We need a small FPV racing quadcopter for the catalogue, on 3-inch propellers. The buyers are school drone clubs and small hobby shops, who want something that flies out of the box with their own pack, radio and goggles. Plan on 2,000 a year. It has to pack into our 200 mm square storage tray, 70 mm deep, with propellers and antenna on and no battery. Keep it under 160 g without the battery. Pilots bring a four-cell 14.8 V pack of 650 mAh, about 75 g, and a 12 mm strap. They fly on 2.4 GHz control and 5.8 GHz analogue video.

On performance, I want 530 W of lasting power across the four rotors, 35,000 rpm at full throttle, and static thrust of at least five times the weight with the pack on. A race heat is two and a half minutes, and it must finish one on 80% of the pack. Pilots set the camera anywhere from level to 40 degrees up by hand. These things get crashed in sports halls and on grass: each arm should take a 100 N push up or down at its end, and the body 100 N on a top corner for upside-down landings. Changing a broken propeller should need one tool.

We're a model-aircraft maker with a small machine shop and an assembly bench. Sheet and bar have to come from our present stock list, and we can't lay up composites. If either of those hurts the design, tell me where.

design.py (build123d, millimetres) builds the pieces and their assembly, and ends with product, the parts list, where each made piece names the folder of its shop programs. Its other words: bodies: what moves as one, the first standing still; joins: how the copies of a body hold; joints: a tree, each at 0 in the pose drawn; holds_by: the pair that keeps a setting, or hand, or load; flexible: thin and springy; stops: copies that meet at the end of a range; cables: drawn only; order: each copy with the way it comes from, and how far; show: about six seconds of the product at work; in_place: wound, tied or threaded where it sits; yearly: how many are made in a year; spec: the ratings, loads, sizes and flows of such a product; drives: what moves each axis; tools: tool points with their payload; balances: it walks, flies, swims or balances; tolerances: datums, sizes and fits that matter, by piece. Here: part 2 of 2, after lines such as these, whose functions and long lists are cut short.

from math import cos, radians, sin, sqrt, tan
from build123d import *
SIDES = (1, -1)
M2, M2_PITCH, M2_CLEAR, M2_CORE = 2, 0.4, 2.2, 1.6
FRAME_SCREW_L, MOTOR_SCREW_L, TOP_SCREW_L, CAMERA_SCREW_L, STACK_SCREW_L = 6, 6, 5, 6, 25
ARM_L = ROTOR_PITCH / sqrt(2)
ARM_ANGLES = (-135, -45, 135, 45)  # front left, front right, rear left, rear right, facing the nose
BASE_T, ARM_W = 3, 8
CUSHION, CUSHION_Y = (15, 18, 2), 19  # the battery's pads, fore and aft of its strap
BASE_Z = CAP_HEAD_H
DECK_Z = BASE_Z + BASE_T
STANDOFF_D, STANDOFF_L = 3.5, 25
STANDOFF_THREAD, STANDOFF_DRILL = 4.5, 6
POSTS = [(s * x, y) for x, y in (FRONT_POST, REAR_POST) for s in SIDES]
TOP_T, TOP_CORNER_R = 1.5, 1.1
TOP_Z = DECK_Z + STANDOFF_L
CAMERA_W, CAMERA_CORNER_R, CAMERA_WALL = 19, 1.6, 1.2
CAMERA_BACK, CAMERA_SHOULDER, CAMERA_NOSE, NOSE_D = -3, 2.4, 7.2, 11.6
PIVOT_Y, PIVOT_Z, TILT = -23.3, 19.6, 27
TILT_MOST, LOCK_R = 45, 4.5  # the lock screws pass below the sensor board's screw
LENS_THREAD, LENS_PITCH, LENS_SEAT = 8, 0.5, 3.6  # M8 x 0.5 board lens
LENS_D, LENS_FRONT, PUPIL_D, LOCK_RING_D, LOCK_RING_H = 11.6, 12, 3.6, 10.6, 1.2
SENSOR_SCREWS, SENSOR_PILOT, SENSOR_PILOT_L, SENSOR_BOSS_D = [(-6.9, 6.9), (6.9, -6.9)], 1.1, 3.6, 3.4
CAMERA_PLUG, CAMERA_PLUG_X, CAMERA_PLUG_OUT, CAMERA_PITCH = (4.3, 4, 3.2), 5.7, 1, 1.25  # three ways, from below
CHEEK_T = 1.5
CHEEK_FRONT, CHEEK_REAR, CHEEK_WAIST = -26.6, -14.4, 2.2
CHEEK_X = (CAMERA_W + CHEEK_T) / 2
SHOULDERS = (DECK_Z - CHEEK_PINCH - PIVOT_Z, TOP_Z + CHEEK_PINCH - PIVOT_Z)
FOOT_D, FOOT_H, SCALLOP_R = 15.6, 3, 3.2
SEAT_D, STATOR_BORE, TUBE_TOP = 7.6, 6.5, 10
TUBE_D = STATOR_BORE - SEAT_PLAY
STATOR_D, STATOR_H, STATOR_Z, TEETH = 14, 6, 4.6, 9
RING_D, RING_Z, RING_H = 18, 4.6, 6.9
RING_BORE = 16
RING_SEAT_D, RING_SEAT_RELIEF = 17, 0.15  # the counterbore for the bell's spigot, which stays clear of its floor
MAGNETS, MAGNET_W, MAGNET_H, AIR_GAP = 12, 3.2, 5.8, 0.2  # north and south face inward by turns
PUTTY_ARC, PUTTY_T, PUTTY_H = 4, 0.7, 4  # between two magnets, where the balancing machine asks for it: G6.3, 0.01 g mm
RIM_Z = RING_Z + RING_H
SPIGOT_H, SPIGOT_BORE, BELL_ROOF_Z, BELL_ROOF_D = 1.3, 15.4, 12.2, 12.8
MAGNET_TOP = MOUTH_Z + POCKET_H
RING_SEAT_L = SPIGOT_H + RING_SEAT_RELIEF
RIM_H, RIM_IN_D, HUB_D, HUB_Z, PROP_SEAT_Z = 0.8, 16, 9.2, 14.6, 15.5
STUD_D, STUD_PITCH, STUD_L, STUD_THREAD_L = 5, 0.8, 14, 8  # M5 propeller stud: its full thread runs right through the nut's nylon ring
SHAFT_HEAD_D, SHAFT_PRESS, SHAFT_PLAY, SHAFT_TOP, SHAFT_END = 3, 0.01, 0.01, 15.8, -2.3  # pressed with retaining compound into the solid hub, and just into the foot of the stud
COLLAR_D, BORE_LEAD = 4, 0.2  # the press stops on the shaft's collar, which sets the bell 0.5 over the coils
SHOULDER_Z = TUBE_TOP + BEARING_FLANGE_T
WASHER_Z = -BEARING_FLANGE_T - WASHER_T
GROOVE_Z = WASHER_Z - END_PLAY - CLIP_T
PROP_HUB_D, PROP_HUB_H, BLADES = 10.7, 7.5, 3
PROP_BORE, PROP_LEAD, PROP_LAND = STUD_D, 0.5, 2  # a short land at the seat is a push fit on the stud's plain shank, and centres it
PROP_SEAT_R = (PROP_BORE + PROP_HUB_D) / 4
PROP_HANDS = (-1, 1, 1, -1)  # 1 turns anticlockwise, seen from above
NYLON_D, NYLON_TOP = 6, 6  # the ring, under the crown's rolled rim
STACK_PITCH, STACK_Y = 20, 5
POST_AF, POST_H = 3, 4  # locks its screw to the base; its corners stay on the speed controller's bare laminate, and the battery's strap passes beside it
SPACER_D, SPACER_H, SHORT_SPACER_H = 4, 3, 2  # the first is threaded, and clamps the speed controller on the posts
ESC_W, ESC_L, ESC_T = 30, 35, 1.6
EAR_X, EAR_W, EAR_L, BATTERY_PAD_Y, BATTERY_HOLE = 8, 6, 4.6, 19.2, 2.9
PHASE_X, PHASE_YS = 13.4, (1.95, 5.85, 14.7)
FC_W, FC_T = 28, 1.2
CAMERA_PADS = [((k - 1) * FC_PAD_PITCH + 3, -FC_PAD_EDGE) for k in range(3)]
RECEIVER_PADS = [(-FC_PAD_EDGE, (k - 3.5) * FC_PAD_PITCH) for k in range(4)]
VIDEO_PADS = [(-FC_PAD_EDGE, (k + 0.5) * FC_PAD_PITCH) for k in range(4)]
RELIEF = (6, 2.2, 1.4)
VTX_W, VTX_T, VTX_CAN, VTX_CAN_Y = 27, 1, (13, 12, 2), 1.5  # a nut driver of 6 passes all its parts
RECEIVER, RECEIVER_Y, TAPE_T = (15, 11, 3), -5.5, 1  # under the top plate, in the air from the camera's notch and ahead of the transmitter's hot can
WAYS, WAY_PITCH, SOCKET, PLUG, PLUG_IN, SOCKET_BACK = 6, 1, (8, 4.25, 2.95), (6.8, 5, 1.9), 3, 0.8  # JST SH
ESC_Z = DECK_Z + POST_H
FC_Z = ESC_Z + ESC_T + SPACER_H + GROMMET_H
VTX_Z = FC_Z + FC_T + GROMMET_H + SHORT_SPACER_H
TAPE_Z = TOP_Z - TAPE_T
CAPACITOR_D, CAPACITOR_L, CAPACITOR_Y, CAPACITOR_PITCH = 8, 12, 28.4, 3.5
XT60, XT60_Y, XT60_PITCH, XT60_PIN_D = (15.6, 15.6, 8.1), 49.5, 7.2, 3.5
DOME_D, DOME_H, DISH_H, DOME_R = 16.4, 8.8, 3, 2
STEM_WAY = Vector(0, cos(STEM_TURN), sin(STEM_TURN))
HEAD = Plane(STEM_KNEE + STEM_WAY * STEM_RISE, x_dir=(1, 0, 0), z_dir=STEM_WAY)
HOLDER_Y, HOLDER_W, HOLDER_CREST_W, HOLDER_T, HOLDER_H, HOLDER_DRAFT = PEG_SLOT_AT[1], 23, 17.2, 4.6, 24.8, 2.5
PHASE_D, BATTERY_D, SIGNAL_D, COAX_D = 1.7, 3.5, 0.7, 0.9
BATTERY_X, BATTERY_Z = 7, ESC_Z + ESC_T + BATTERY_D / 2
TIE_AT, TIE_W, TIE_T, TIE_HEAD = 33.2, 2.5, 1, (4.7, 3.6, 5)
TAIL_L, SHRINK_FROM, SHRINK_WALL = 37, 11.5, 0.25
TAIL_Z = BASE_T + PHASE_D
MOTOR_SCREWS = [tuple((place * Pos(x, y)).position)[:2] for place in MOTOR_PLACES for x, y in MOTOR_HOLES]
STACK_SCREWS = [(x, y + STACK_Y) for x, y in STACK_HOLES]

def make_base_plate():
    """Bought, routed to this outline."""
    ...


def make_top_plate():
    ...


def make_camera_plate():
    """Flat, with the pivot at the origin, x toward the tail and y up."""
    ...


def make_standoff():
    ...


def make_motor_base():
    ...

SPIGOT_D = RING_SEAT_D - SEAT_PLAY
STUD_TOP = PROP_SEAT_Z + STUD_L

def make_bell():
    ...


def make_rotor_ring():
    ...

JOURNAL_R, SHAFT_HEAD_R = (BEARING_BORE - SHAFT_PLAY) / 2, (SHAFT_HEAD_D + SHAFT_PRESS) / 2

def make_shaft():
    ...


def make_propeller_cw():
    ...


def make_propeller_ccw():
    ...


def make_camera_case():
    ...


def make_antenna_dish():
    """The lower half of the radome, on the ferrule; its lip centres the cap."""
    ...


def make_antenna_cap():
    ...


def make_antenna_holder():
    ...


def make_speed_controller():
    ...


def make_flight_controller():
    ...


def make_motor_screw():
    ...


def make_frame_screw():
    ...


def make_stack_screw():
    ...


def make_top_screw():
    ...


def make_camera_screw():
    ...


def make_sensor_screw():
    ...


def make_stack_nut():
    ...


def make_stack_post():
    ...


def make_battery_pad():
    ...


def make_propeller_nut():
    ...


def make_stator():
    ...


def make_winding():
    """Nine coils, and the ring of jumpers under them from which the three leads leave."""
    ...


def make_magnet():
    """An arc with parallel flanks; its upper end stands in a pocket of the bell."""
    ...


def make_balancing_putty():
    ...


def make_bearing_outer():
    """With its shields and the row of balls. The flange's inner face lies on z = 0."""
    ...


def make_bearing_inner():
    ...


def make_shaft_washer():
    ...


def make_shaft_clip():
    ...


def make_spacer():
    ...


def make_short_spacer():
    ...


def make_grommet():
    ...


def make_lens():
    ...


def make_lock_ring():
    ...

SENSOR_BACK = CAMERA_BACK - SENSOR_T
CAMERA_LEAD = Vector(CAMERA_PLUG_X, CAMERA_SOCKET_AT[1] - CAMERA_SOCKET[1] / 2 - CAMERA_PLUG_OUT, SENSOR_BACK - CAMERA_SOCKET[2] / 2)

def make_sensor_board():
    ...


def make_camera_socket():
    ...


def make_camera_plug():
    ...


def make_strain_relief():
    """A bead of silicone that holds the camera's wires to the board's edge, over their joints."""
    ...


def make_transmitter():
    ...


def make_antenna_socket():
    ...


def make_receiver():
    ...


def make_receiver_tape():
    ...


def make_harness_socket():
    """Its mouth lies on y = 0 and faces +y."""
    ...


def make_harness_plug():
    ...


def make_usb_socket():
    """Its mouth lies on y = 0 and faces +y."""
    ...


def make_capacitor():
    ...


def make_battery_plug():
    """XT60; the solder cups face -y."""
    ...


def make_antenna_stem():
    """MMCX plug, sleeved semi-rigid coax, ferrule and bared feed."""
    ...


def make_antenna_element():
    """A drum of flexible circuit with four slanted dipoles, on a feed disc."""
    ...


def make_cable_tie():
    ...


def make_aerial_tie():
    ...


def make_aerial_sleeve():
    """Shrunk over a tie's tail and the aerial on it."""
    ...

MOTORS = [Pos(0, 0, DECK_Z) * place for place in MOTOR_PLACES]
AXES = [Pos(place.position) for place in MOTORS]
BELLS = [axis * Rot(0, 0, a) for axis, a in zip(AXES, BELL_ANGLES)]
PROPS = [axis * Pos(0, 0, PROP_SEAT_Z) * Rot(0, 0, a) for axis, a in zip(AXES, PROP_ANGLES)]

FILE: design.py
BEARING_SEATS = [Pos(0, 0, TUBE_TOP), Rot(180, 0, 0)]
CAMERA = Pos(0, PIVOT_Y, PIVOT_Z) * Rot(90 - TILT, 0, 0)
CHEEKS = [Plane((s * CHEEK_X - CHEEK_T / 2, PIVOT_Y, PIVOT_Z), x_dir=(0, 1, 0), z_dir=(1, 0, 0)).location for s in SIDES]
TIES = [Rot(0, 0, a) * Pos(TIE_AT, 0, BASE_Z) * Rot(0, 0, 0 if abs(a) < 90 else 180) for a in ARM_ANGLES]
SOCKETS = [Pos(0, STACK_Y + long / 2 - SOCKET_BACK, z) for long, z in ((ESC_L, ESC_Z + ESC_T), (FC_W, FC_Z + FC_T))]
RELIEF_Y = STACK_Y - (FC_W - RELIEF[1]) / 2
FROM_BELOW = Pos(0, 0, BASE_Z) * Rot(180, 0, 0)

if __name__ == "__main__":
    standoff, camera_plate, motor_base, bell, rotor_ring, shaft = make_standoff(), make_camera_plate(), make_motor_base(), make_bell(), make_rotor_ring(), make_shaft()
    stator, winding, magnet, bearing_outer, bearing_inner = make_stator(), make_winding(), make_magnet(), make_bearing_outer(), make_bearing_inner()
    shaft_washer, shaft_clip, propeller_nut, clockwise, anticlockwise = make_shaft_washer(), make_shaft_clip(), make_propeller_nut(), make_propeller_cw(), make_propeller_ccw()
    frame_screw, stack_screw, top_screw, camera_screw, sensor_screw = make_frame_screw(), make_stack_screw(), make_top_screw(), make_camera_screw(), make_sensor_screw()
    stack_post, stack_nut, short_spacer, battery_pad = make_stack_post(), make_stack_nut(), make_short_spacer(), make_battery_pad()
    spacer, grommet, harness_socket, harness_plug = make_spacer(), make_grommet(), make_harness_socket(), make_harness_plug()
    motor_screw, balancing_putty = make_motor_screw(), make_balancing_putty()
    rear_tie, aerial_tie, aerial_sleeve = make_cable_tie(), make_aerial_tie(), make_aerial_sleeve()
    assembly = Compound(children=[
        Pos(0, 0, BASE_Z) * make_base_plate(),  # Base plate-1
        Pos(0, 0, TOP_Z) * make_top_plate(),  # Top plate-1
        *[Pos(0, STACK_Y + s * CUSHION_Y, BASE_Z) * battery_pad for s in SIDES],  # Battery pad
        *[Pos(x, y, DECK_Z) * standoff for x, y in POSTS],  # Standoff
        *[Pos(x, y) * FROM_BELOW * frame_screw for x, y in POSTS],  # Frame screw, thread lock
        *[Pos(x, y, TOP_Z + TOP_T) * top_screw for x, y in POSTS],  # Top screw, thread lock
        *[place * motor_base for place in MOTORS],  # Motor base
        *[Pos(x, y) * FROM_BELOW * motor_screw for x, y in MOTOR_SCREWS],  # Motor screw, thread lock
        *[place * stator for place in MOTORS],  # Stator
        *[place * winding for place in MOTORS],  # Winding
        *[axis * seat * bearing_outer for axis in AXES for seat in BEARING_SEATS],  # Bearing outer ring
        *[axis * seat * bearing_inner for axis in AXES for seat in BEARING_SEATS],  # Bearing inner ring
        *[place * bell for place in BELLS],  # Bell
        *[axis * rotor_ring for axis in AXES],  # Rotor ring
        *[place * Rot(0, 0, k * 360 / MAGNETS) * magnet for place in BELLS for k in range(0, MAGNETS, 2)],  # Magnet, north inward
        *[place * Rot(0, 0, k * 360 / MAGNETS) * magnet for place in BELLS for k in range(1, MAGNETS, 2)],  # Magnet, south inward
        *[place * Rot(0, 0, 180 / MAGNETS - PUTTY_ARC / 2) * balancing_putty for place in BELLS],  # Balancing putty
        *[axis * shaft for axis in AXES],  # Motor shaft
        *[axis * Pos(0, 0, WASHER_Z) * shaft_washer for axis in AXES],  # Shaft washer
        *[axis * Pos(0, 0, GROOVE_Z) * shaft_clip for axis in AXES],  # Shaft clip
        *[place * clockwise for place, hand in zip(PROPS, PROP_HANDS) if hand < 0],  # Propeller CW
        *[place * anticlockwise for place, hand in zip(PROPS, PROP_HANDS) if hand > 0],  # Propeller CCW
        *[place * Pos(0, 0, PROP_HUB_H) * propeller_nut for place in PROPS],  # Propeller nut
        *[Pos(x, y) * FROM_BELOW * stack_screw for x, y in STACK_SCREWS],  # Stack screw, thread lock
        *[Pos(x, y, DECK_Z) * stack_post for x, y in STACK_SCREWS],  # Stack post
        *[Pos(x, y, ESC_Z + ESC_T) * spacer for x, y in STACK_SCREWS],  # Spacer
        *[Pos(x, y, VTX_Z - SHORT_SPACER_H) * short_spacer for x, y in STACK_SCREWS],  # Short spacer
        *[Pos(x, y, FC_Z) * grommet for x, y in STACK_SCREWS],  # Grommet
        *[Pos(x, y, VTX_Z + VTX_T) * stack_nut for x, y in STACK_SCREWS],  # Stack nut
        Pos(0, STACK_Y, ESC_Z) * make_speed_controller(),  # Speed controller-1
        Pos(0, STACK_Y, FC_Z) * make_flight_controller(),  # Flight controller-1
        *[place * harness_socket for place in SOCKETS],  # Harness socket
        *[place * harness_plug for place in SOCKETS],  # Harness plug
        Pos(FC_W / 2, STACK_Y, FC_Z + FC_T) * Rot(0, 0, -90) * make_usb_socket(),  # USB socket-1
        Pos(0, STACK_Y, VTX_Z) * make_transmitter(),  # Video transmitter-1
        Pos(0, STACK_Y, VTX_Z) * make_antenna_socket(),  # Antenna socket-1
        Pos(0, RECEIVER_Y, TAPE_Z) * make_receiver_tape(),  # Receiver tape-1
        Pos(0, RECEIVER_Y, TAPE_Z - RECEIVER[2]) * make_receiver(),  # Receiver-1
        Pos(0, CAPACITOR_Y, DECK_Z + CAPACITOR_D / 2) * Rot(-90, 0, 0) * make_capacitor(),  # Capacitor-1
        Pos(0, XT60_Y, 0) * make_battery_plug(),  # Battery plug-1
        *[place * camera_plate for place in CHEEKS],  # Camera plate
        CAMERA * make_camera_case(),  # Camera case-1
        CAMERA * make_lens(),  # Lens-1
        CAMERA * make_lock_ring(),  # Lens lock ring-1
        CAMERA * make_sensor_board(),  # Camera board-1
        CAMERA * make_camera_socket(),  # Camera socket-1
        CAMERA * make_camera_plug(),  # Camera plug-1
        Pos(CAMERA_PADS[1][0], RELIEF_Y, FC_Z + FC_T) * make_strain_relief(),  # Strain relief-1
        *[CAMERA * Pos(x, y, SENSOR_BACK) * Rot(180, 0, 0) * sensor_screw for x, y in SENSOR_SCREWS],  # Camera board screw
        *[CAMERA * Pos(s * (CAMERA_W / 2 + CHEEK_T), y, 0) * Rot(0, s * 90, 0) * camera_screw for y in (0, LOCK_R) for s in SIDES],  # Camera screw
        Pos(0, 0, DECK_Z) * make_antenna_holder(),  # Antenna holder-1
        Pos(0, 0, 0) * make_antenna_stem(),  # Antenna stem-1
        HEAD.location * make_antenna_element(),  # Antenna element-1
        HEAD.location * make_antenna_dish(),  # Antenna dish-1
        HEAD.location * Pos(0, 0, DISH_H) * make_antenna_cap(),  # Antenna cap-1
        *[place * aerial_tie for place in TIES[:2]],  # Aerial tie
        *[place * rear_tie for place in TIES[2:]],  # Cable tie
        *[place * aerial_sleeve for place in TIES[:2]],  # Aerial sleeve
    ])


def cable(d, finish, *stations, bodies=()):
    """A lead through its stations, each a point and the heading there. bodies: those of its first stations, if not the frame."""
    names = [*bodies, *["frame"] * len(stations)]
    return {"d": d, "finish": finish,
            "through": [[name, [round(v, 2) for v in Vector(p)], [round(v, 3) for v in Vector(way).normalized()]] for name, (p, way) in zip(names, stations)]}


def spot(place, x, y, z):
    return (place * Pos(x, y, z)).position


def sided(side, *stations):
    """Stations of the +x side, on either side."""
    return [[(side * x, y, z) for x, y, z in station] for station in stations]


SWEEPS = {  # front and rear, by lane: a point between tie and pad, the heading there, the heading at the pad
    -1: [((16.6, -17.2, 9.3), (-0.3, 0.8, 0.5), (-0.3, 1, 0)), ((16.1, -11.3, 9.8), (0, 0.9, 0.3), (-0.3, 0.9, 0)), ((15.9, -7.2, 8.5), (0.2, 0.9, 0.4), (-0.5, 0.8, 0))],
    1: [((18.2, 20.6, 8.4), (-0.4, -0.4, 1), (-1, 0, 0.2)), ((18, 17.2, 8.9), (-0.4, -0.7, 0.6), (-0.6, -0.8, 0)), ((17.2, 13.3, 8.7), (-0.2, -0.7, 0.6), (-0.6, -0.8, 0))]}


def phase_lead(angle, lane):
    """From the winding along the arm to a pad. Lane 0 lies nearest the cabin's end and takes the pad at the board's corner."""
    side, end = (1 if abs(angle) < 90 else -1), (1 if angle > 0 else -1)
    arm, across, lying = Rot(0, 0, angle), side * end * (1 - lane) * PHASE_D, DECK_Z + PHASE_D / 2
    point, heading, landing = SWEEPS[end][lane]
    pad = (PHASE_X + 0.8, STACK_Y + end * PHASE_YS[2 - lane], ESC_Z + ESC_T + PHASE_D / 2 + 0.15)
    run = [(spot(arm, along, across, lying), spot(arm, -1, 0, 0)) for along in (ARM_L - 12, TIE_AT + TIE_W / 2, TIE_AT - TIE_W / 2)]
    root = (spot(arm, ARM_L - 5.6, across, DECK_Z + FOOT_H - 0.3), spot(arm, -1, 0, -0.55))
    return cable(PHASE_D, "black rubber", root, *run, *sided(side, (point, heading), (pad, landing)))


def hairpin(finish, low, high, way, straight=0):
    """Leaves low along way, turns up in a half circle and comes back to high."""
    low, high, way = Vector(low), Vector(high), Vector(way)
    far = max(low.dot(way), high.dot(way)) + straight + (high.Z - low.Z) / 2
    middle = (low + high) / 2
    return cable(SIGNAL_D, finish, (low, way), (middle + way * (far - middle.dot(way)), (0, 0, 1)), (high, -way))


FC_TOP = FC_Z + FC_T + SIGNAL_D / 2
RECEIVER_Z = TAPE_Z - RECEIVER[2] / 2
SIGHT, CAMERA_DOWN = Vector(0, -cos(radians(TILT)), sin(radians(TILT))), Vector(0, -sin(radians(TILT)), -cos(radians(TILT)))
AFT = (0, 1, 0)
WIRE = {name: f"{name} rubber" for name in ("red", "black", "yellow", "white")}

# Rails, all from the pilot's four-cell pack through the XT60 plug. There is no switch or fuse: the radio disarms, its failsafe cuts the throttle, and the plug isolates.
#   battery 14.8 V (16.8 V full), about 10 A over a flight, 36 A for the minute that a pack then lasts, 60 A in bursts: two 14 AWG leads to the speed controller, with the capacitor across them
#   12 V, 35 mA, from a regulator on the speed controller: its four gate drivers, and through a second regulator 3.3 V for its processors
#   motors 1 to 4, 15 A at most: a 25 A bridge each on the speed controller, fed by two 4 oz planes a pole and cooled by the propellers' wash; three 22 AWG leads each; the idle phase gives the rotor's position
#   battery, 0.6 A, and four throttle lines: six-way harness to the flight controller, which carries the gyro and the video overlay
#   battery, 0.3 A, video and control: four wires from the flight controller to the video transmitter, which is held at 25 mW until the motors are armed and cool it
#   5 V, 2 A, from the flight controller's converter: camera (three wires, 0.12 A) and receiver (four wires, 0.07 A)
cables = [
    *[phase_lead(angle, lane) for angle in ARM_ANGLES for lane in range(3)],
    *[cable(BATTERY_D, WIRE[colour], *sided(s, ((BATTERY_X, STACK_Y + BATTERY_PAD_Y, BATTERY_Z), AFT), ((BATTERY_X, HOLDER_Y + HOLDER_T / 2, BATTERY_Z), AFT),
                                            ((6.4, 42.2, 8.8), (-0.3, 1, -0.9)), ((XT60_PITCH / 2, XT60_Y, XT60[2] / 2), (-0.15, 1, -0.2)))) for s, colour in zip(SIDES, ("red", "black"))],
    *[cable(0.6, "tin", *sided(s, ((CAPACITOR_PITCH / 2, CAPACITOR_Y, DECK_Z + CAPACITOR_D / 2), (0, -1, 0)), ((4, 25.2, ESC_Z - 0.5), (1, -0.6, 0)),
                               ((EAR_X, STACK_Y + BATTERY_PAD_Y, ESC_Z - 0.3), (1, 0, 0.1)))) for s in SIDES],
    *[hairpin(WIRE[colour], *[spot(place, ((WAYS - 1) / 2 - k) * WAY_PITCH, PLUG[1] - PLUG_IN, SOCKET[2] / 2) for place in SOCKETS], AFT)
      for k, colour in enumerate(("red", "black", "white", "white", "white", "white"))],  # from pin 1, at +x: battery, ground, throttles 1 to 4
    *[hairpin(WIRE[colour], (x, STACK_Y + y, FC_TOP), (x, STACK_Y + y, VTX_Z + VTX_T + SIGNAL_D / 2), (-1, 0, 0), 0.5)
      for (x, y), colour in zip(VIDEO_PADS, ("red", "black", "yellow", "white"))],
    *[cable(SIGNAL_D, WIRE[colour], ((x, STACK_Y + y, FC_TOP), (-1, 0, 0)), ((-15.6, STACK_Y + y, FC_TOP + 3), (0, 0, 1)), ((-14.6, 1.5 + k, RECEIVER_Z - 3), (0.4, 0.3, 1)),
            ((-9, 2.5 + k, RECEIVER_Z), (1, 0, 0)), ((k - 6, RECEIVER_Y + RECEIVER[1] / 2, RECEIVER_Z), (0, -1, 0)))
      for k, ((x, y), colour) in enumerate(zip(RECEIVER_PADS, ("red", "black", "white", "yellow")))],
    *[cable(SIGNAL_D, WIRE[colour], (spot(CAMERA, CAMERA_PLUG_X + (k - 1) * CAMERA_PITCH, CAMERA_LEAD.Y, CAMERA_LEAD.Z), CAMERA_DOWN),
            ((x + 1.2, -14.5, 13.4), (-0.25, 1, 0)), ((x, RELIEF_Y - RELIEF[1] / 2, FC_TOP), AFT), ((x, STACK_Y + y, FC_TOP), AFT), bodies=["camera"])
      for k, ((x, y), colour) in enumerate(zip(CAMERA_PADS, ("red", "black", "yellow")))],
    *[cable(COAX_D, "black rubber", *sided(s, ((RECEIVER[0] / 2, RECEIVER_Y - 4, RECEIVER_Z), (1, 0, 0)), ((12.2, -10.8, 23.4), (0.2, -0.3, -1)), ((14.2, -14.2, 15.6), (0.35, -0.5, -0.8)),
                                           ((19, -17.8, 11.6), (1, -0.05, -0.3)), ((27, -16.6, 9.8), (1, 0.05, -0.3))),
            *[(spot(tie, 0, along, TAIL_Z + TIE_T + COAX_D / 2), (s, 1, 0)) for along in (SHRINK_FROM, TAIL_L - 2)]) for s, tie in zip((-1, 1), TIES)],
]


def copies(name, *numbers):
    return [f"{name}-{k}" for k in numbers]


def put(names, way=(0, 0, 1), travel=30):
    return {"put": names if isinstance(names, list) else [names], "from": [round(v, 4) for v in way], "travel": travel}


def thread(d, pitch, start, end, male=False):
    return {"male": male, "d": d, "pitch": pitch, "from": list(start), "to": list(end)}


FOUR, BELOW, POLES = (1, 2, 3, 4), (0, 0, -1), ("north", "south")
ROTORS = ["front left", "front right", "rear left", "rear right"]
PROP_NAMES = ["Propeller CW-1", "Propeller CCW-1", "Propeller CCW-2", "Propeller CW-2"]
MOTOR_SCREW, FRAME_SCREW, TOP_SCREW, STACK_SCREW = (f"{name} screw, thread lock" for name in ("Motor", "Frame", "Top", "Stack"))


def button(length, grams):
    return {"bought": f"button head socket screw M2x{length}", "material": "steel", "finish": "blackened steel", "grams": grams,
            "threads": [thread(M2, M2_PITCH, (0, 0, 0), (0, 0, -length), True)]}


def magnets_of(k):
    return [copy for pole in POLES for copy in copies(f"Magnet, {pole} inward", *range(MAGNETS // 2 * (k - 1) + 1, MAGNETS // 2 * k + 1))]


def motor_steps(k):
    bearing = lambda n: [f"Bearing outer ring-{n}", f"Bearing inner ring-{n}"]
    return [
        {"group": f"stator {k}", "steps": [{"put": [f"Stator-{k}", f"Winding-{k}"]}]},
        {"group": f"bell {k}", "steps": [{"put": [f"Bell-{k}"]}, put(f"Motor shaft-{k}", BELOW, 12), put(f"Rotor ring-{k}", BELOW, 18), put(magnets_of(k), BELOW, 18),
                                         put(f"Balancing putty-{k}", BELOW, 6)]},  # on the balancing machine, before the bell meets its stator
        {"group": f"motor {k}", "steps": [
            {"put": [f"Motor base-{k}"]}, put(bearing(2 * k - 1), travel=6), put(bearing(2 * k), BELOW, 6), put(f"@stator {k}", travel=12), put(f"@bell {k}", travel=20),
            put(f"Shaft washer-{k}", BELOW, 5), put(f"Shaft clip-{k}", (-1, 0, 0), 12)]}]


STATOR_NAME = "wound stator for brushless outrunner motor 1406, 3300 KV, 9 teeth"
BEARING_NAME = "flanged ball bearing MF52ZZ 2x5x2.5"
CAMERA_BOARD_NAME = "camera sensor board 19 x 19, CMOS 700 TVL, 5 V 0.6 W"
VTX_NAME = "video transmitter 5.8 GHz 25 to 600 mW, 7 to 24 V, 20 x 20, MMCX"
PLATE_STOCK = "3K twill carbon-fibre epoxy laminate, fibres along the arms"
PHENOLIC = {"material": "phenolic laminate", "finish": "#262626 plastic"}
PROP = {"material": "PC", "finish": "#2e2166 plastic"}  # translucent
RADOME = {"material": "PC", "finish": "#d9362b plastic"}  # translucent
TIE = {"bought": "cable tie 2.5 x 100, nylon, 80 N", "material": "pa66", "finish": "black plastic", "flexible": True}

product = {
    "name": "FPV racing quadcopter, 3-inch",
    "yearly": 2000,
    "balances": True,
    "pieces": {
        "Base plate": {"bought": f"base plate routed to drawing, {BASE_T} mm {PLATE_STOCK}", "material": "carbon fibre", "finish": "#262626 plastic", "grams": 20.6},
        "Top plate": {"folder": "top_plate", **PHENOLIC},
        "Camera plate": {"folder": "camera_plate", **PHENOLIC},
        "Standoff": {"folder": "standoff", "material": "aluminium 6061-T6", "finish": "#c8202a anodised aluminium",
                     "threads": [thread(M2, M2_PITCH, (0, 0, 0), (0, 0, STANDOFF_THREAD)), thread(M2, M2_PITCH, (0, 0, STANDOFF_L), (0, 0, STANDOFF_L - STANDOFF_THREAD))]},
        "Motor base": {"folder": "motor_base", "material": "aluminium 6061-T6", "finish": "black anodised aluminium"},
        "Bell": {"folder": "bell", "material": "aluminium 7075-T6", "finish": "#1674c8 anodised aluminium",
                 "threads": [thread(STUD_D, STUD_PITCH, (0, 0, STUD_TOP), (0, 0, STUD_TOP - STUD_THREAD_L), True)]},
        "Rotor ring": {"folder": "rotor_ring", "material": "mild steel S235", "finish": "blackened steel"},
        "Motor shaft": {"folder": "motor_shaft", "material": "stainless steel 420", "finish": "stainless steel"},
        "Propeller CW": {"folder": "propeller_cw", **PROP},
        "Propeller CCW": {"folder": "propeller_ccw", **PROP},
        "Camera case": {"folder": "camera_case", "material": "ABS", "finish": "#ff6414 plastic",
                        "threads": [thread(LENS_THREAD, LENS_PITCH, (0, 0, CAMERA_NOSE), (0, 0, LENS_SEAT))]},
        "Antenna holder": {"folder": "antenna_holder", "material": "TPU", "finish": "black rubber"},
        "Antenna dish": {"folder": "antenna_dish", **RADOME},
        "Antenna cap": {"folder": "antenna_cap", **RADOME},
        "Speed controller": {"folder": "speed_controller", "material": "FR4", "finish": "black plastic"},
        "Flight controller": {"folder": "flight_controller", "material": "FR4", "finish": "black plastic"},
        "Stator": {"bought": STATOR_NAME, "material": "electrical steel", "finish": "#55605a paint", "grams": 3.4},
        "Winding": {"bought": STATOR_NAME, "material": "copper", "finish": "copper", "grams": 2.2},
        **{f"Magnet, {pole} inward": {"bought": f"arc magnet N52SH, 5.8 x 3.2 x 0.8, {pole} pole on the hollow face", "material": "neodymium", "finish": "nickel", "grams": 0.11}
           for pole in POLES},
        "Balancing putty": {"bought": "two-part epoxy balancing putty, one dab", "material": "resin", "finish": "blue plastic", "grams": 0.004},
        "Bearing outer ring": {"bought": BEARING_NAME, "material": "steel", "finish": "steel", "grams": 0.17},
        "Bearing inner ring": {"bought": BEARING_NAME, "material": "steel", "finish": "steel", "grams": 0.07},
        "Shaft washer": {"bought": "brass shim washer 2 x 3.2 x 0.2", "material": "brass", "finish": "brass", "grams": 0.01},
        "Shaft clip": {"bought": "DIN6799 1.5"},
        "Propeller nut": {"bought": "flanged nylon-insert lock nut M5", "material": "steel", "finish": "#e4e4e4 zinc steel", "grams": 1.9,
                          "threads": [thread(STUD_D, STUD_PITCH, (0, 0, 0), (0, 0, NYLON_TOP))]},
        FRAME_SCREW: {"bought": "ISO10642 M2x6", "finish": "blackened steel"},
        MOTOR_SCREW: {"bought": "ISO4762 M2x6", "finish": "blackened steel"},
        STACK_SCREW: {"bought": "ISO10642 M2x25", "finish": "blackened steel"},
        TOP_SCREW: button(TOP_SCREW_L, 0.16),
        "Camera screw": button(CAMERA_SCREW_L, 0.18),  # dry: thread lock would crack the case
        "Camera board screw": {"bought": "TAPPING 1.4x4"},
        "Stack nut": {"bought": "ISO10511 M2"},
        "Stack post": {"bought": "hexagon spacer M2 x 4, threaded through, 3 across flats, brass", "material": "brass", "finish": "nickel", "grams": 0.18,
                       "threads": [thread(M2, M2_PITCH, (0, 0, 0), (0, 0, POST_H))]},
        "Short spacer": {"bought": "round spacer M2 x 2, bore 2.2, outside 4, nylon", "material": "pa66", "finish": "black plastic", "grams": 0.02},
        "Battery pad": {"bought": "self-adhesive anti-slip pad 15 x 18 x 2", "material": "silicone", "finish": "black rubber", "grams": 0.62},
        "Spacer": {"bought": "hexagon spacer M2 x 3, threaded through, 4 across flats, nylon", "material": "pa66", "finish": "black plastic", "grams": 0.04,
                   "threads": [thread(M2, M2_PITCH, (0, 0, 0), (0, 0, SPACER_H))]},
        "Grommet": {"bought": "silicone damping grommet M2 for a 3 mm hole", "material": "silicone", "finish": "#2f8fd0 rubber", "grams": 0.06},
        "Harness socket": {"bought": "board socket JST SM06B-SRSS-TB", "material": "pa66", "finish": "#efe8d6 plastic", "grams": 0.12},
        "Harness plug": {"bought": "plug JST SHR-06V-S-B", "material": "pa66", "finish": "white plastic", "grams": 0.06},
        "USB socket": {"bought": "micro USB B board socket", "material": "steel", "finish": "nickel", "grams": 0.25},
        "Video transmitter": {"bought": VTX_NAME, "material": "FR4", "finish": "#17282a plastic", "grams": 3.6},
        "Antenna socket": {"bought": VTX_NAME, "material": "brass", "finish": "gold", "grams": 0.5},
        "Receiver": {"bought": "radio receiver 2.4 GHz, 16 channels, 5 V 0.35 W, sleeved", "material": "FR4", "finish": "black plastic", "grams": 1.5},
        "Receiver tape": {"bought": "double-sided foam tape, 1 mm", "material": "foam", "finish": "grey foam", "grams": 0.05},
        "Capacitor": {"bought": "electrolytic capacitor 330 uF 25 V, low ESR, 8 x 12", "material": "aluminium", "finish": "black plastic", "grams": 1.1},
        "Battery plug": {"bought": "battery plug XT60-M, 60 A", "material": "pa66", "finish": "#e8c01c plastic", "grams": 3.4},
        "Lens": {"bought": "board lens 2.1 mm, M8 x 0.5", "material": "glass and aluminium", "finish": "#15171c plastic", "grams": 1.6,
                 "threads": [thread(LENS_THREAD, LENS_PITCH, (0, 0, 1), (0, 0, CAMERA_NOSE + LOCK_RING_H), True)]},
        "Lens lock ring": {"bought": "lens lock ring M8 x 0.5", "material": "aluminium", "finish": "black anodised aluminium", "grams": 0.1,
                           "threads": [thread(LENS_THREAD, LENS_PITCH, (0, 0, CAMERA_NOSE), (0, 0, CAMERA_NOSE + LOCK_RING_H))]},
        "Camera board": {"bought": CAMERA_BOARD_NAME, "material": "FR4", "finish": "black plastic", "grams": 1.8},
        "Camera socket": {"bought": CAMERA_BOARD_NAME, "material": "pa66", "finish": "#f2ece0 plastic", "grams": 0.25},
        "Camera plug": {"bought": "crimp plug, 3 ways, 1.25 pitch", "material": "pa66", "finish": "white plastic", "grams": 0.04},
        "Strain relief": {"bought": "neutral-cure silicone adhesive, one bead", "material": "silicone", "finish": "black rubber", "grams": 0.02},
        "Antenna stem": {"bought": "semi-rigid coaxial lead RG405 with MMCX plug, sleeved to 3.6", "material": "copper", "finish": "black plastic", "grams": 2.4},
        "Antenna element": {"bought": "circularly polarised antenna element 5.8 GHz", "material": "copper", "finish": "black plastic", "grams": 0.5},
        "Aerial tie": {**TIE, "grams": 0.25},
        "Cable tie": {**TIE, "grams": 0.15},
        "Aerial sleeve": {"bought": "heat-shrink tube 3.2 / 1.6", "material": "polyolefin", "finish": "black plastic", "grams": 0.08, "flexible": True},
    },
    "bodies": {
        "frame": ["Base plate-1"],
        **{f"rotor {name}": [f"Bell-{k}", f"Rotor ring-{k}", f"Motor shaft-{k}", f"Shaft washer-{k}", f"Shaft clip-{k}", prop, f"Propeller nut-{k}", f"Balancing putty-{k}",
                             *copies("Bearing inner ring", 2 * k - 1, 2 * k), *magnets_of(k)] for k, name, prop in zip(FOUR, ROTORS, PROP_NAMES)},
        "camera": ["Camera case-1", "Lens-1", "Lens lock ring-1", "Camera board-1", "Camera socket-1", "Camera plug-1", *copies("Camera board screw", 1, 2),
                   *copies("Camera screw", *FOUR)],
    },
    "joins": [
        *[[f"Bearing outer ring-{n}", f"Motor base-{k}", "press"] for k in FOUR for n in (2 * k - 1, 2 * k)],
        *[[f"Stator-{k}", f"Motor base-{k}", "glue"] for k in FOUR],
        *[[f"Motor shaft-{k}", f"Bell-{k}", "press"] for k in FOUR],
        *[[f"Rotor ring-{k}", f"Bell-{k}", "glue"] for k in FOUR],
        *[[magnet, f"Rotor ring-{k}", "glue"] for k in FOUR for magnet in magnets_of(k)],
        *[[f"Balancing putty-{k}", f"Rotor ring-{k}", "glue"] for k in FOUR],
        *[[f"Shaft clip-{k}", f"Motor shaft-{k}", "snap"] for k in FOUR],
        ["Harness socket-1", "Speed controller-1", "solder"], ["Harness socket-2", "Flight controller-1", "solder"], ["USB socket-1", "Flight controller-1", "solder"],
        *[[f"Harness plug-{k}", f"Harness socket-{k}", "press"] for k in (1, 2)], ["Camera plug-1", "Camera socket-1", "press"],  # friction-locked plugs that pull out by hand
        ["Antenna stem-1", "Antenna socket-1", "press"],  # an MMCX plug, which snaps in on its own spring ring
        ["Strain relief-1", "Flight controller-1", "glue"], *[[f"Battery pad-{k}", "Base plate-1", "glue"] for k in (1, 2)],
        ["Receiver tape-1", "Top plate-1", "glue"], ["Receiver-1", "Receiver tape-1", "glue"],
        ["Capacitor-1", "Antenna holder-1", "clamp"], ["Antenna stem-1", "Antenna holder-1", "clamp"],
        ["Antenna element-1", "Antenna stem-1", "solder"], ["Antenna dish-1", "Antenna stem-1", "glue"], ["Antenna cap-1", "Antenna dish-1", "glue"],
        *[[f"{name}-{k}", "Base plate-1", "tie"] for name in ("Aerial tie", "Cable tie") for k in (1, 2)],
        *[[f"Aerial sleeve-{k}", f"Aerial tie-{k}", "press"] for k in (1, 2)],  # shrunk on with hot air
    ],
    "joints": [
        *[{"name": name, "type": "hinge", "on": "frame", "moves": f"rotor {name}", "at": list(axis.position), "axis": [0, 0, 1]} for name, axis in zip(ROTORS, AXES)],
        {"name": "camera tilt", "type": "hinge", "on": "frame", "moves": "camera", "at": [0, PIVOT_Y, PIVOT_Z], "axis": [-1, 0, 0], "range": [-TILT, TILT_MOST - TILT],
         "holds_by": ["Camera screw-3", "Camera plate-1"]},
    ],
    "stops": [{"joint": "camera tilt", "at": at, "between": ["Camera screw-3", "Camera plate-1"]} for at in (-TILT, TILT_MOST - TILT)],
    # 2.9 mN m/A: 9 A lasting, 15 A at full throttle, where the propeller turns at 35,000 rpm
    "drives": [{"joint": name, "by": [f"Stator-{k}", f"Rotor ring-{k}"], "rated": 0.026, "peak": 0.043, "speed": 35000 * 6} for k, name in zip(FOUR, ROTORS)],
    "tools": [{"on": "Base plate-1", "at": [0, STACK_Y, BASE_Z], "payload_kg": 0.075}],  # the pilot's battery, on the pilot's strap
    "cables": cables,
    "order": [
        *[step for k in FOUR for step in motor_steps(k)],
        {"group": "speed controller", "steps": [{"put": ["Speed controller-1"]}, put("Harness socket-1", travel=5)]},
        {"group": "flight controller", "steps": [{"put": ["Flight controller-1"]}, put(["Harness socket-2", "USB socket-1"], travel=5), put(copies("Grommet", *FOUR), travel=8)]},
        {"group": "lens", "steps": [{"put": ["Lens-1"]}, put("Lens lock ring-1", -SIGHT, 9)]},
        {"group": "camera", "steps": [
            {"put": ["Camera case-1"]}, put(["Camera board-1", "Camera socket-1"], -SIGHT, 10), put(copies("Camera board screw", 1, 2), -SIGHT, 8),
            put("@lens", SIGHT, 12), put("Camera plate-1", (1, 0, 0), 5), put("Camera plate-2", (-1, 0, 0), 5),
            put(copies("Camera screw", 1, 3), (1, 0, 0), 8), put(copies("Camera screw", 2, 4), (-1, 0, 0), 8)]},
        {"group": "antenna", "steps": [{"put": ["Antenna stem-1"]}, put("Antenna dish-1", STEM_WAY, 14), put("Antenna element-1", STEM_WAY, 12), put("Antenna cap-1", STEM_WAY, 12)]},
        {"group": "transmitter", "steps": [{"put": ["Video transmitter-1", "Antenna socket-1"]}, put("@antenna", AFT, 8)]},
        {"group": "lid", "steps": [{"put": ["Top plate-1"]}, put("Receiver tape-1", BELOW, 5), put("Receiver-1", BELOW, 8)]},
        {"put": ["Base plate-1"]},
        put([f"@motor {k}" for k in FOUR], travel=10), put(copies(MOTOR_SCREW, *range(1, 17)), BELOW, 10),
        put(copies("Standoff", *FOUR), travel=10), put(copies(FRAME_SCREW, *FOUR), BELOW, 10),
        put(copies(STACK_SCREW, *FOUR), BELOW), put(copies("Stack post", *FOUR)), put("@speed controller"), put("Capacitor-1"), put("Battery plug-1"),
        put(copies("Spacer", *FOUR)), put("@flight controller"), put(copies("Harness plug", 1, 2), (0, 1, 0), 3.5), {"put": ["Strain relief-1"], "in_place": "poured"},
        put(copies("Short spacer", *FOUR)), put("Antenna holder-1"), put("@transmitter"), put(copies("Stack nut", *FOUR), travel=10), put("@camera"),
        {"put": ["Camera plug-1"], "path": [[round(v, 2) for v in CAMERA_DOWN * 5.5], [0, 4.6, 0], [25, 0, 0]]},  # from the side, through the camera plate's waist
        put("@lid", travel=10), put(copies(TOP_SCREW, *FOUR), travel=10), put(copies("Battery pad", 1, 2), BELOW, 5),
        {"put": [*copies("Aerial tie", 1, 2), *copies("Cable tie", 1, 2)], "in_place": "tied"},
        *[put(f"Aerial sleeve-{k}", (s * sqrt(0.5), sqrt(0.5), 0), 28) for k, s in ((1, -1), (2, 1))],
        put(PROP_NAMES, travel=16), put(copies("Propeller nut", *FOUR), travel=10),
    ],
    "show": [
        {"move": {"camera tilt": -TILT}, "seconds": 0.8},
        {"move": {"camera tilt": TILT_MOST - TILT}, "seconds": 0.8},
        {"move": {"camera tilt": 0, **{name: hand * 360 for name, hand in zip(ROTORS, PROP_HANDS)}}, "seconds": 1.2},
        {"move": {name: hand * 3600 for name, hand in zip(ROTORS, PROP_HANDS)}, "seconds": 3.5, "steady": True},
    ],

    "tolerances": {  # the press fits, the seats that centre the air gap and the propeller, and the clamp on the camera plates
        "Motor base": {"datums": [[SEAT_D / 2, 0, 0], [0, 0, TUBE_TOP / 2]],
                       "features": [{"at": [0, 0, TUBE_TOP / 2], "size": [0, 0.005], "ra": 0.4}, {"at": [TUBE_D / 2, 0, (STATOR_Z + TUBE_TOP) / 2], "size": "h6", "position": 0.02}]},
        "Bell": {"datums": [[(SHAFT_HEAD_D + BELL_ROOF_D) / 4, 0, BELL_ROOF_Z], [SHAFT_HEAD_D / 2, 0, HUB_Z]],
                 "features": [{"at": [SHAFT_HEAD_D / 2, 0, HUB_Z], "size": [0, 0.005], "ra": 0.4},
                              {"at": [SPIGOT_D / 2, 0, (MAGNET_TOP + RIM_Z) / 2], "size": "h6", "position": 0.02},
                              {"at": [STUD_D / 2, 0, PROP_SEAT_Z + PROP_LAND], "size": "h7"}]},
        **{f"Propeller {hand}": {"datums": [[-PROP_SEAT_R, 0, 0]], "features": [{"at": [PROP_BORE / 2, 0, PROP_LAND], "size": [-0.03, 0.05]}]} for hand in ("CW", "CCW")},
        "Rotor ring": {"datums": [[(RING_SEAT_D + RING_D) / 4, 0, RIM_Z], [RING_SEAT_D / 2, 0, RIM_Z - RING_SEAT_L / 2]],
                       "features": [{"at": [RING_SEAT_D / 2, 0, RIM_Z - RING_SEAT_L / 2], "size": "H6"}, {"at": [RING_BORE / 2, 0, RING_Z + RING_H / 2], "size": "H7", "position": 0.02}]},
        "Motor shaft": {"datums": [[(JOURNAL_R + SHAFT_HEAD_R) / 2, 0, SHOULDER_Z], [JOURNAL_R, 0, TUBE_TOP / 2]],
                        "features": [{"at": [SHAFT_HEAD_R, 0, HUB_Z], "size": "js5"}, {"at": [JOURNAL_R, 0, TUBE_TOP / 2], "size": "js5", "ra": 0.2},
                                     {"at": [(SHAFT_HEAD_D + COLLAR_D) / 4, 0, BELL_ROOF_Z], "place": 0.05}]},
        "Standoff": {"datums": [[(M2 + STANDOFF_D) / 4, 0, 0]], "features": [{"at": [(M2 + STANDOFF_D) / 4, 0, STANDOFF_L], "place": 0.02}]},
        "Camera plate": {"datums": [[CHEEK_FRONT - PIVOT_Y + 1, SHOULDERS[0], CHEEK_T / 2]], "features": [{"at": [CHEEK_FRONT - PIVOT_Y + 1, SHOULDERS[1], CHEEK_T / 2], "place": 0.04}]}},
    "spec": {"grams": 144, "volts": 14.8, "watts": 530, "rpm": 35000},  # four motors at their lasting 9 A; 890 W at full throttle, about 150 over a flight
}
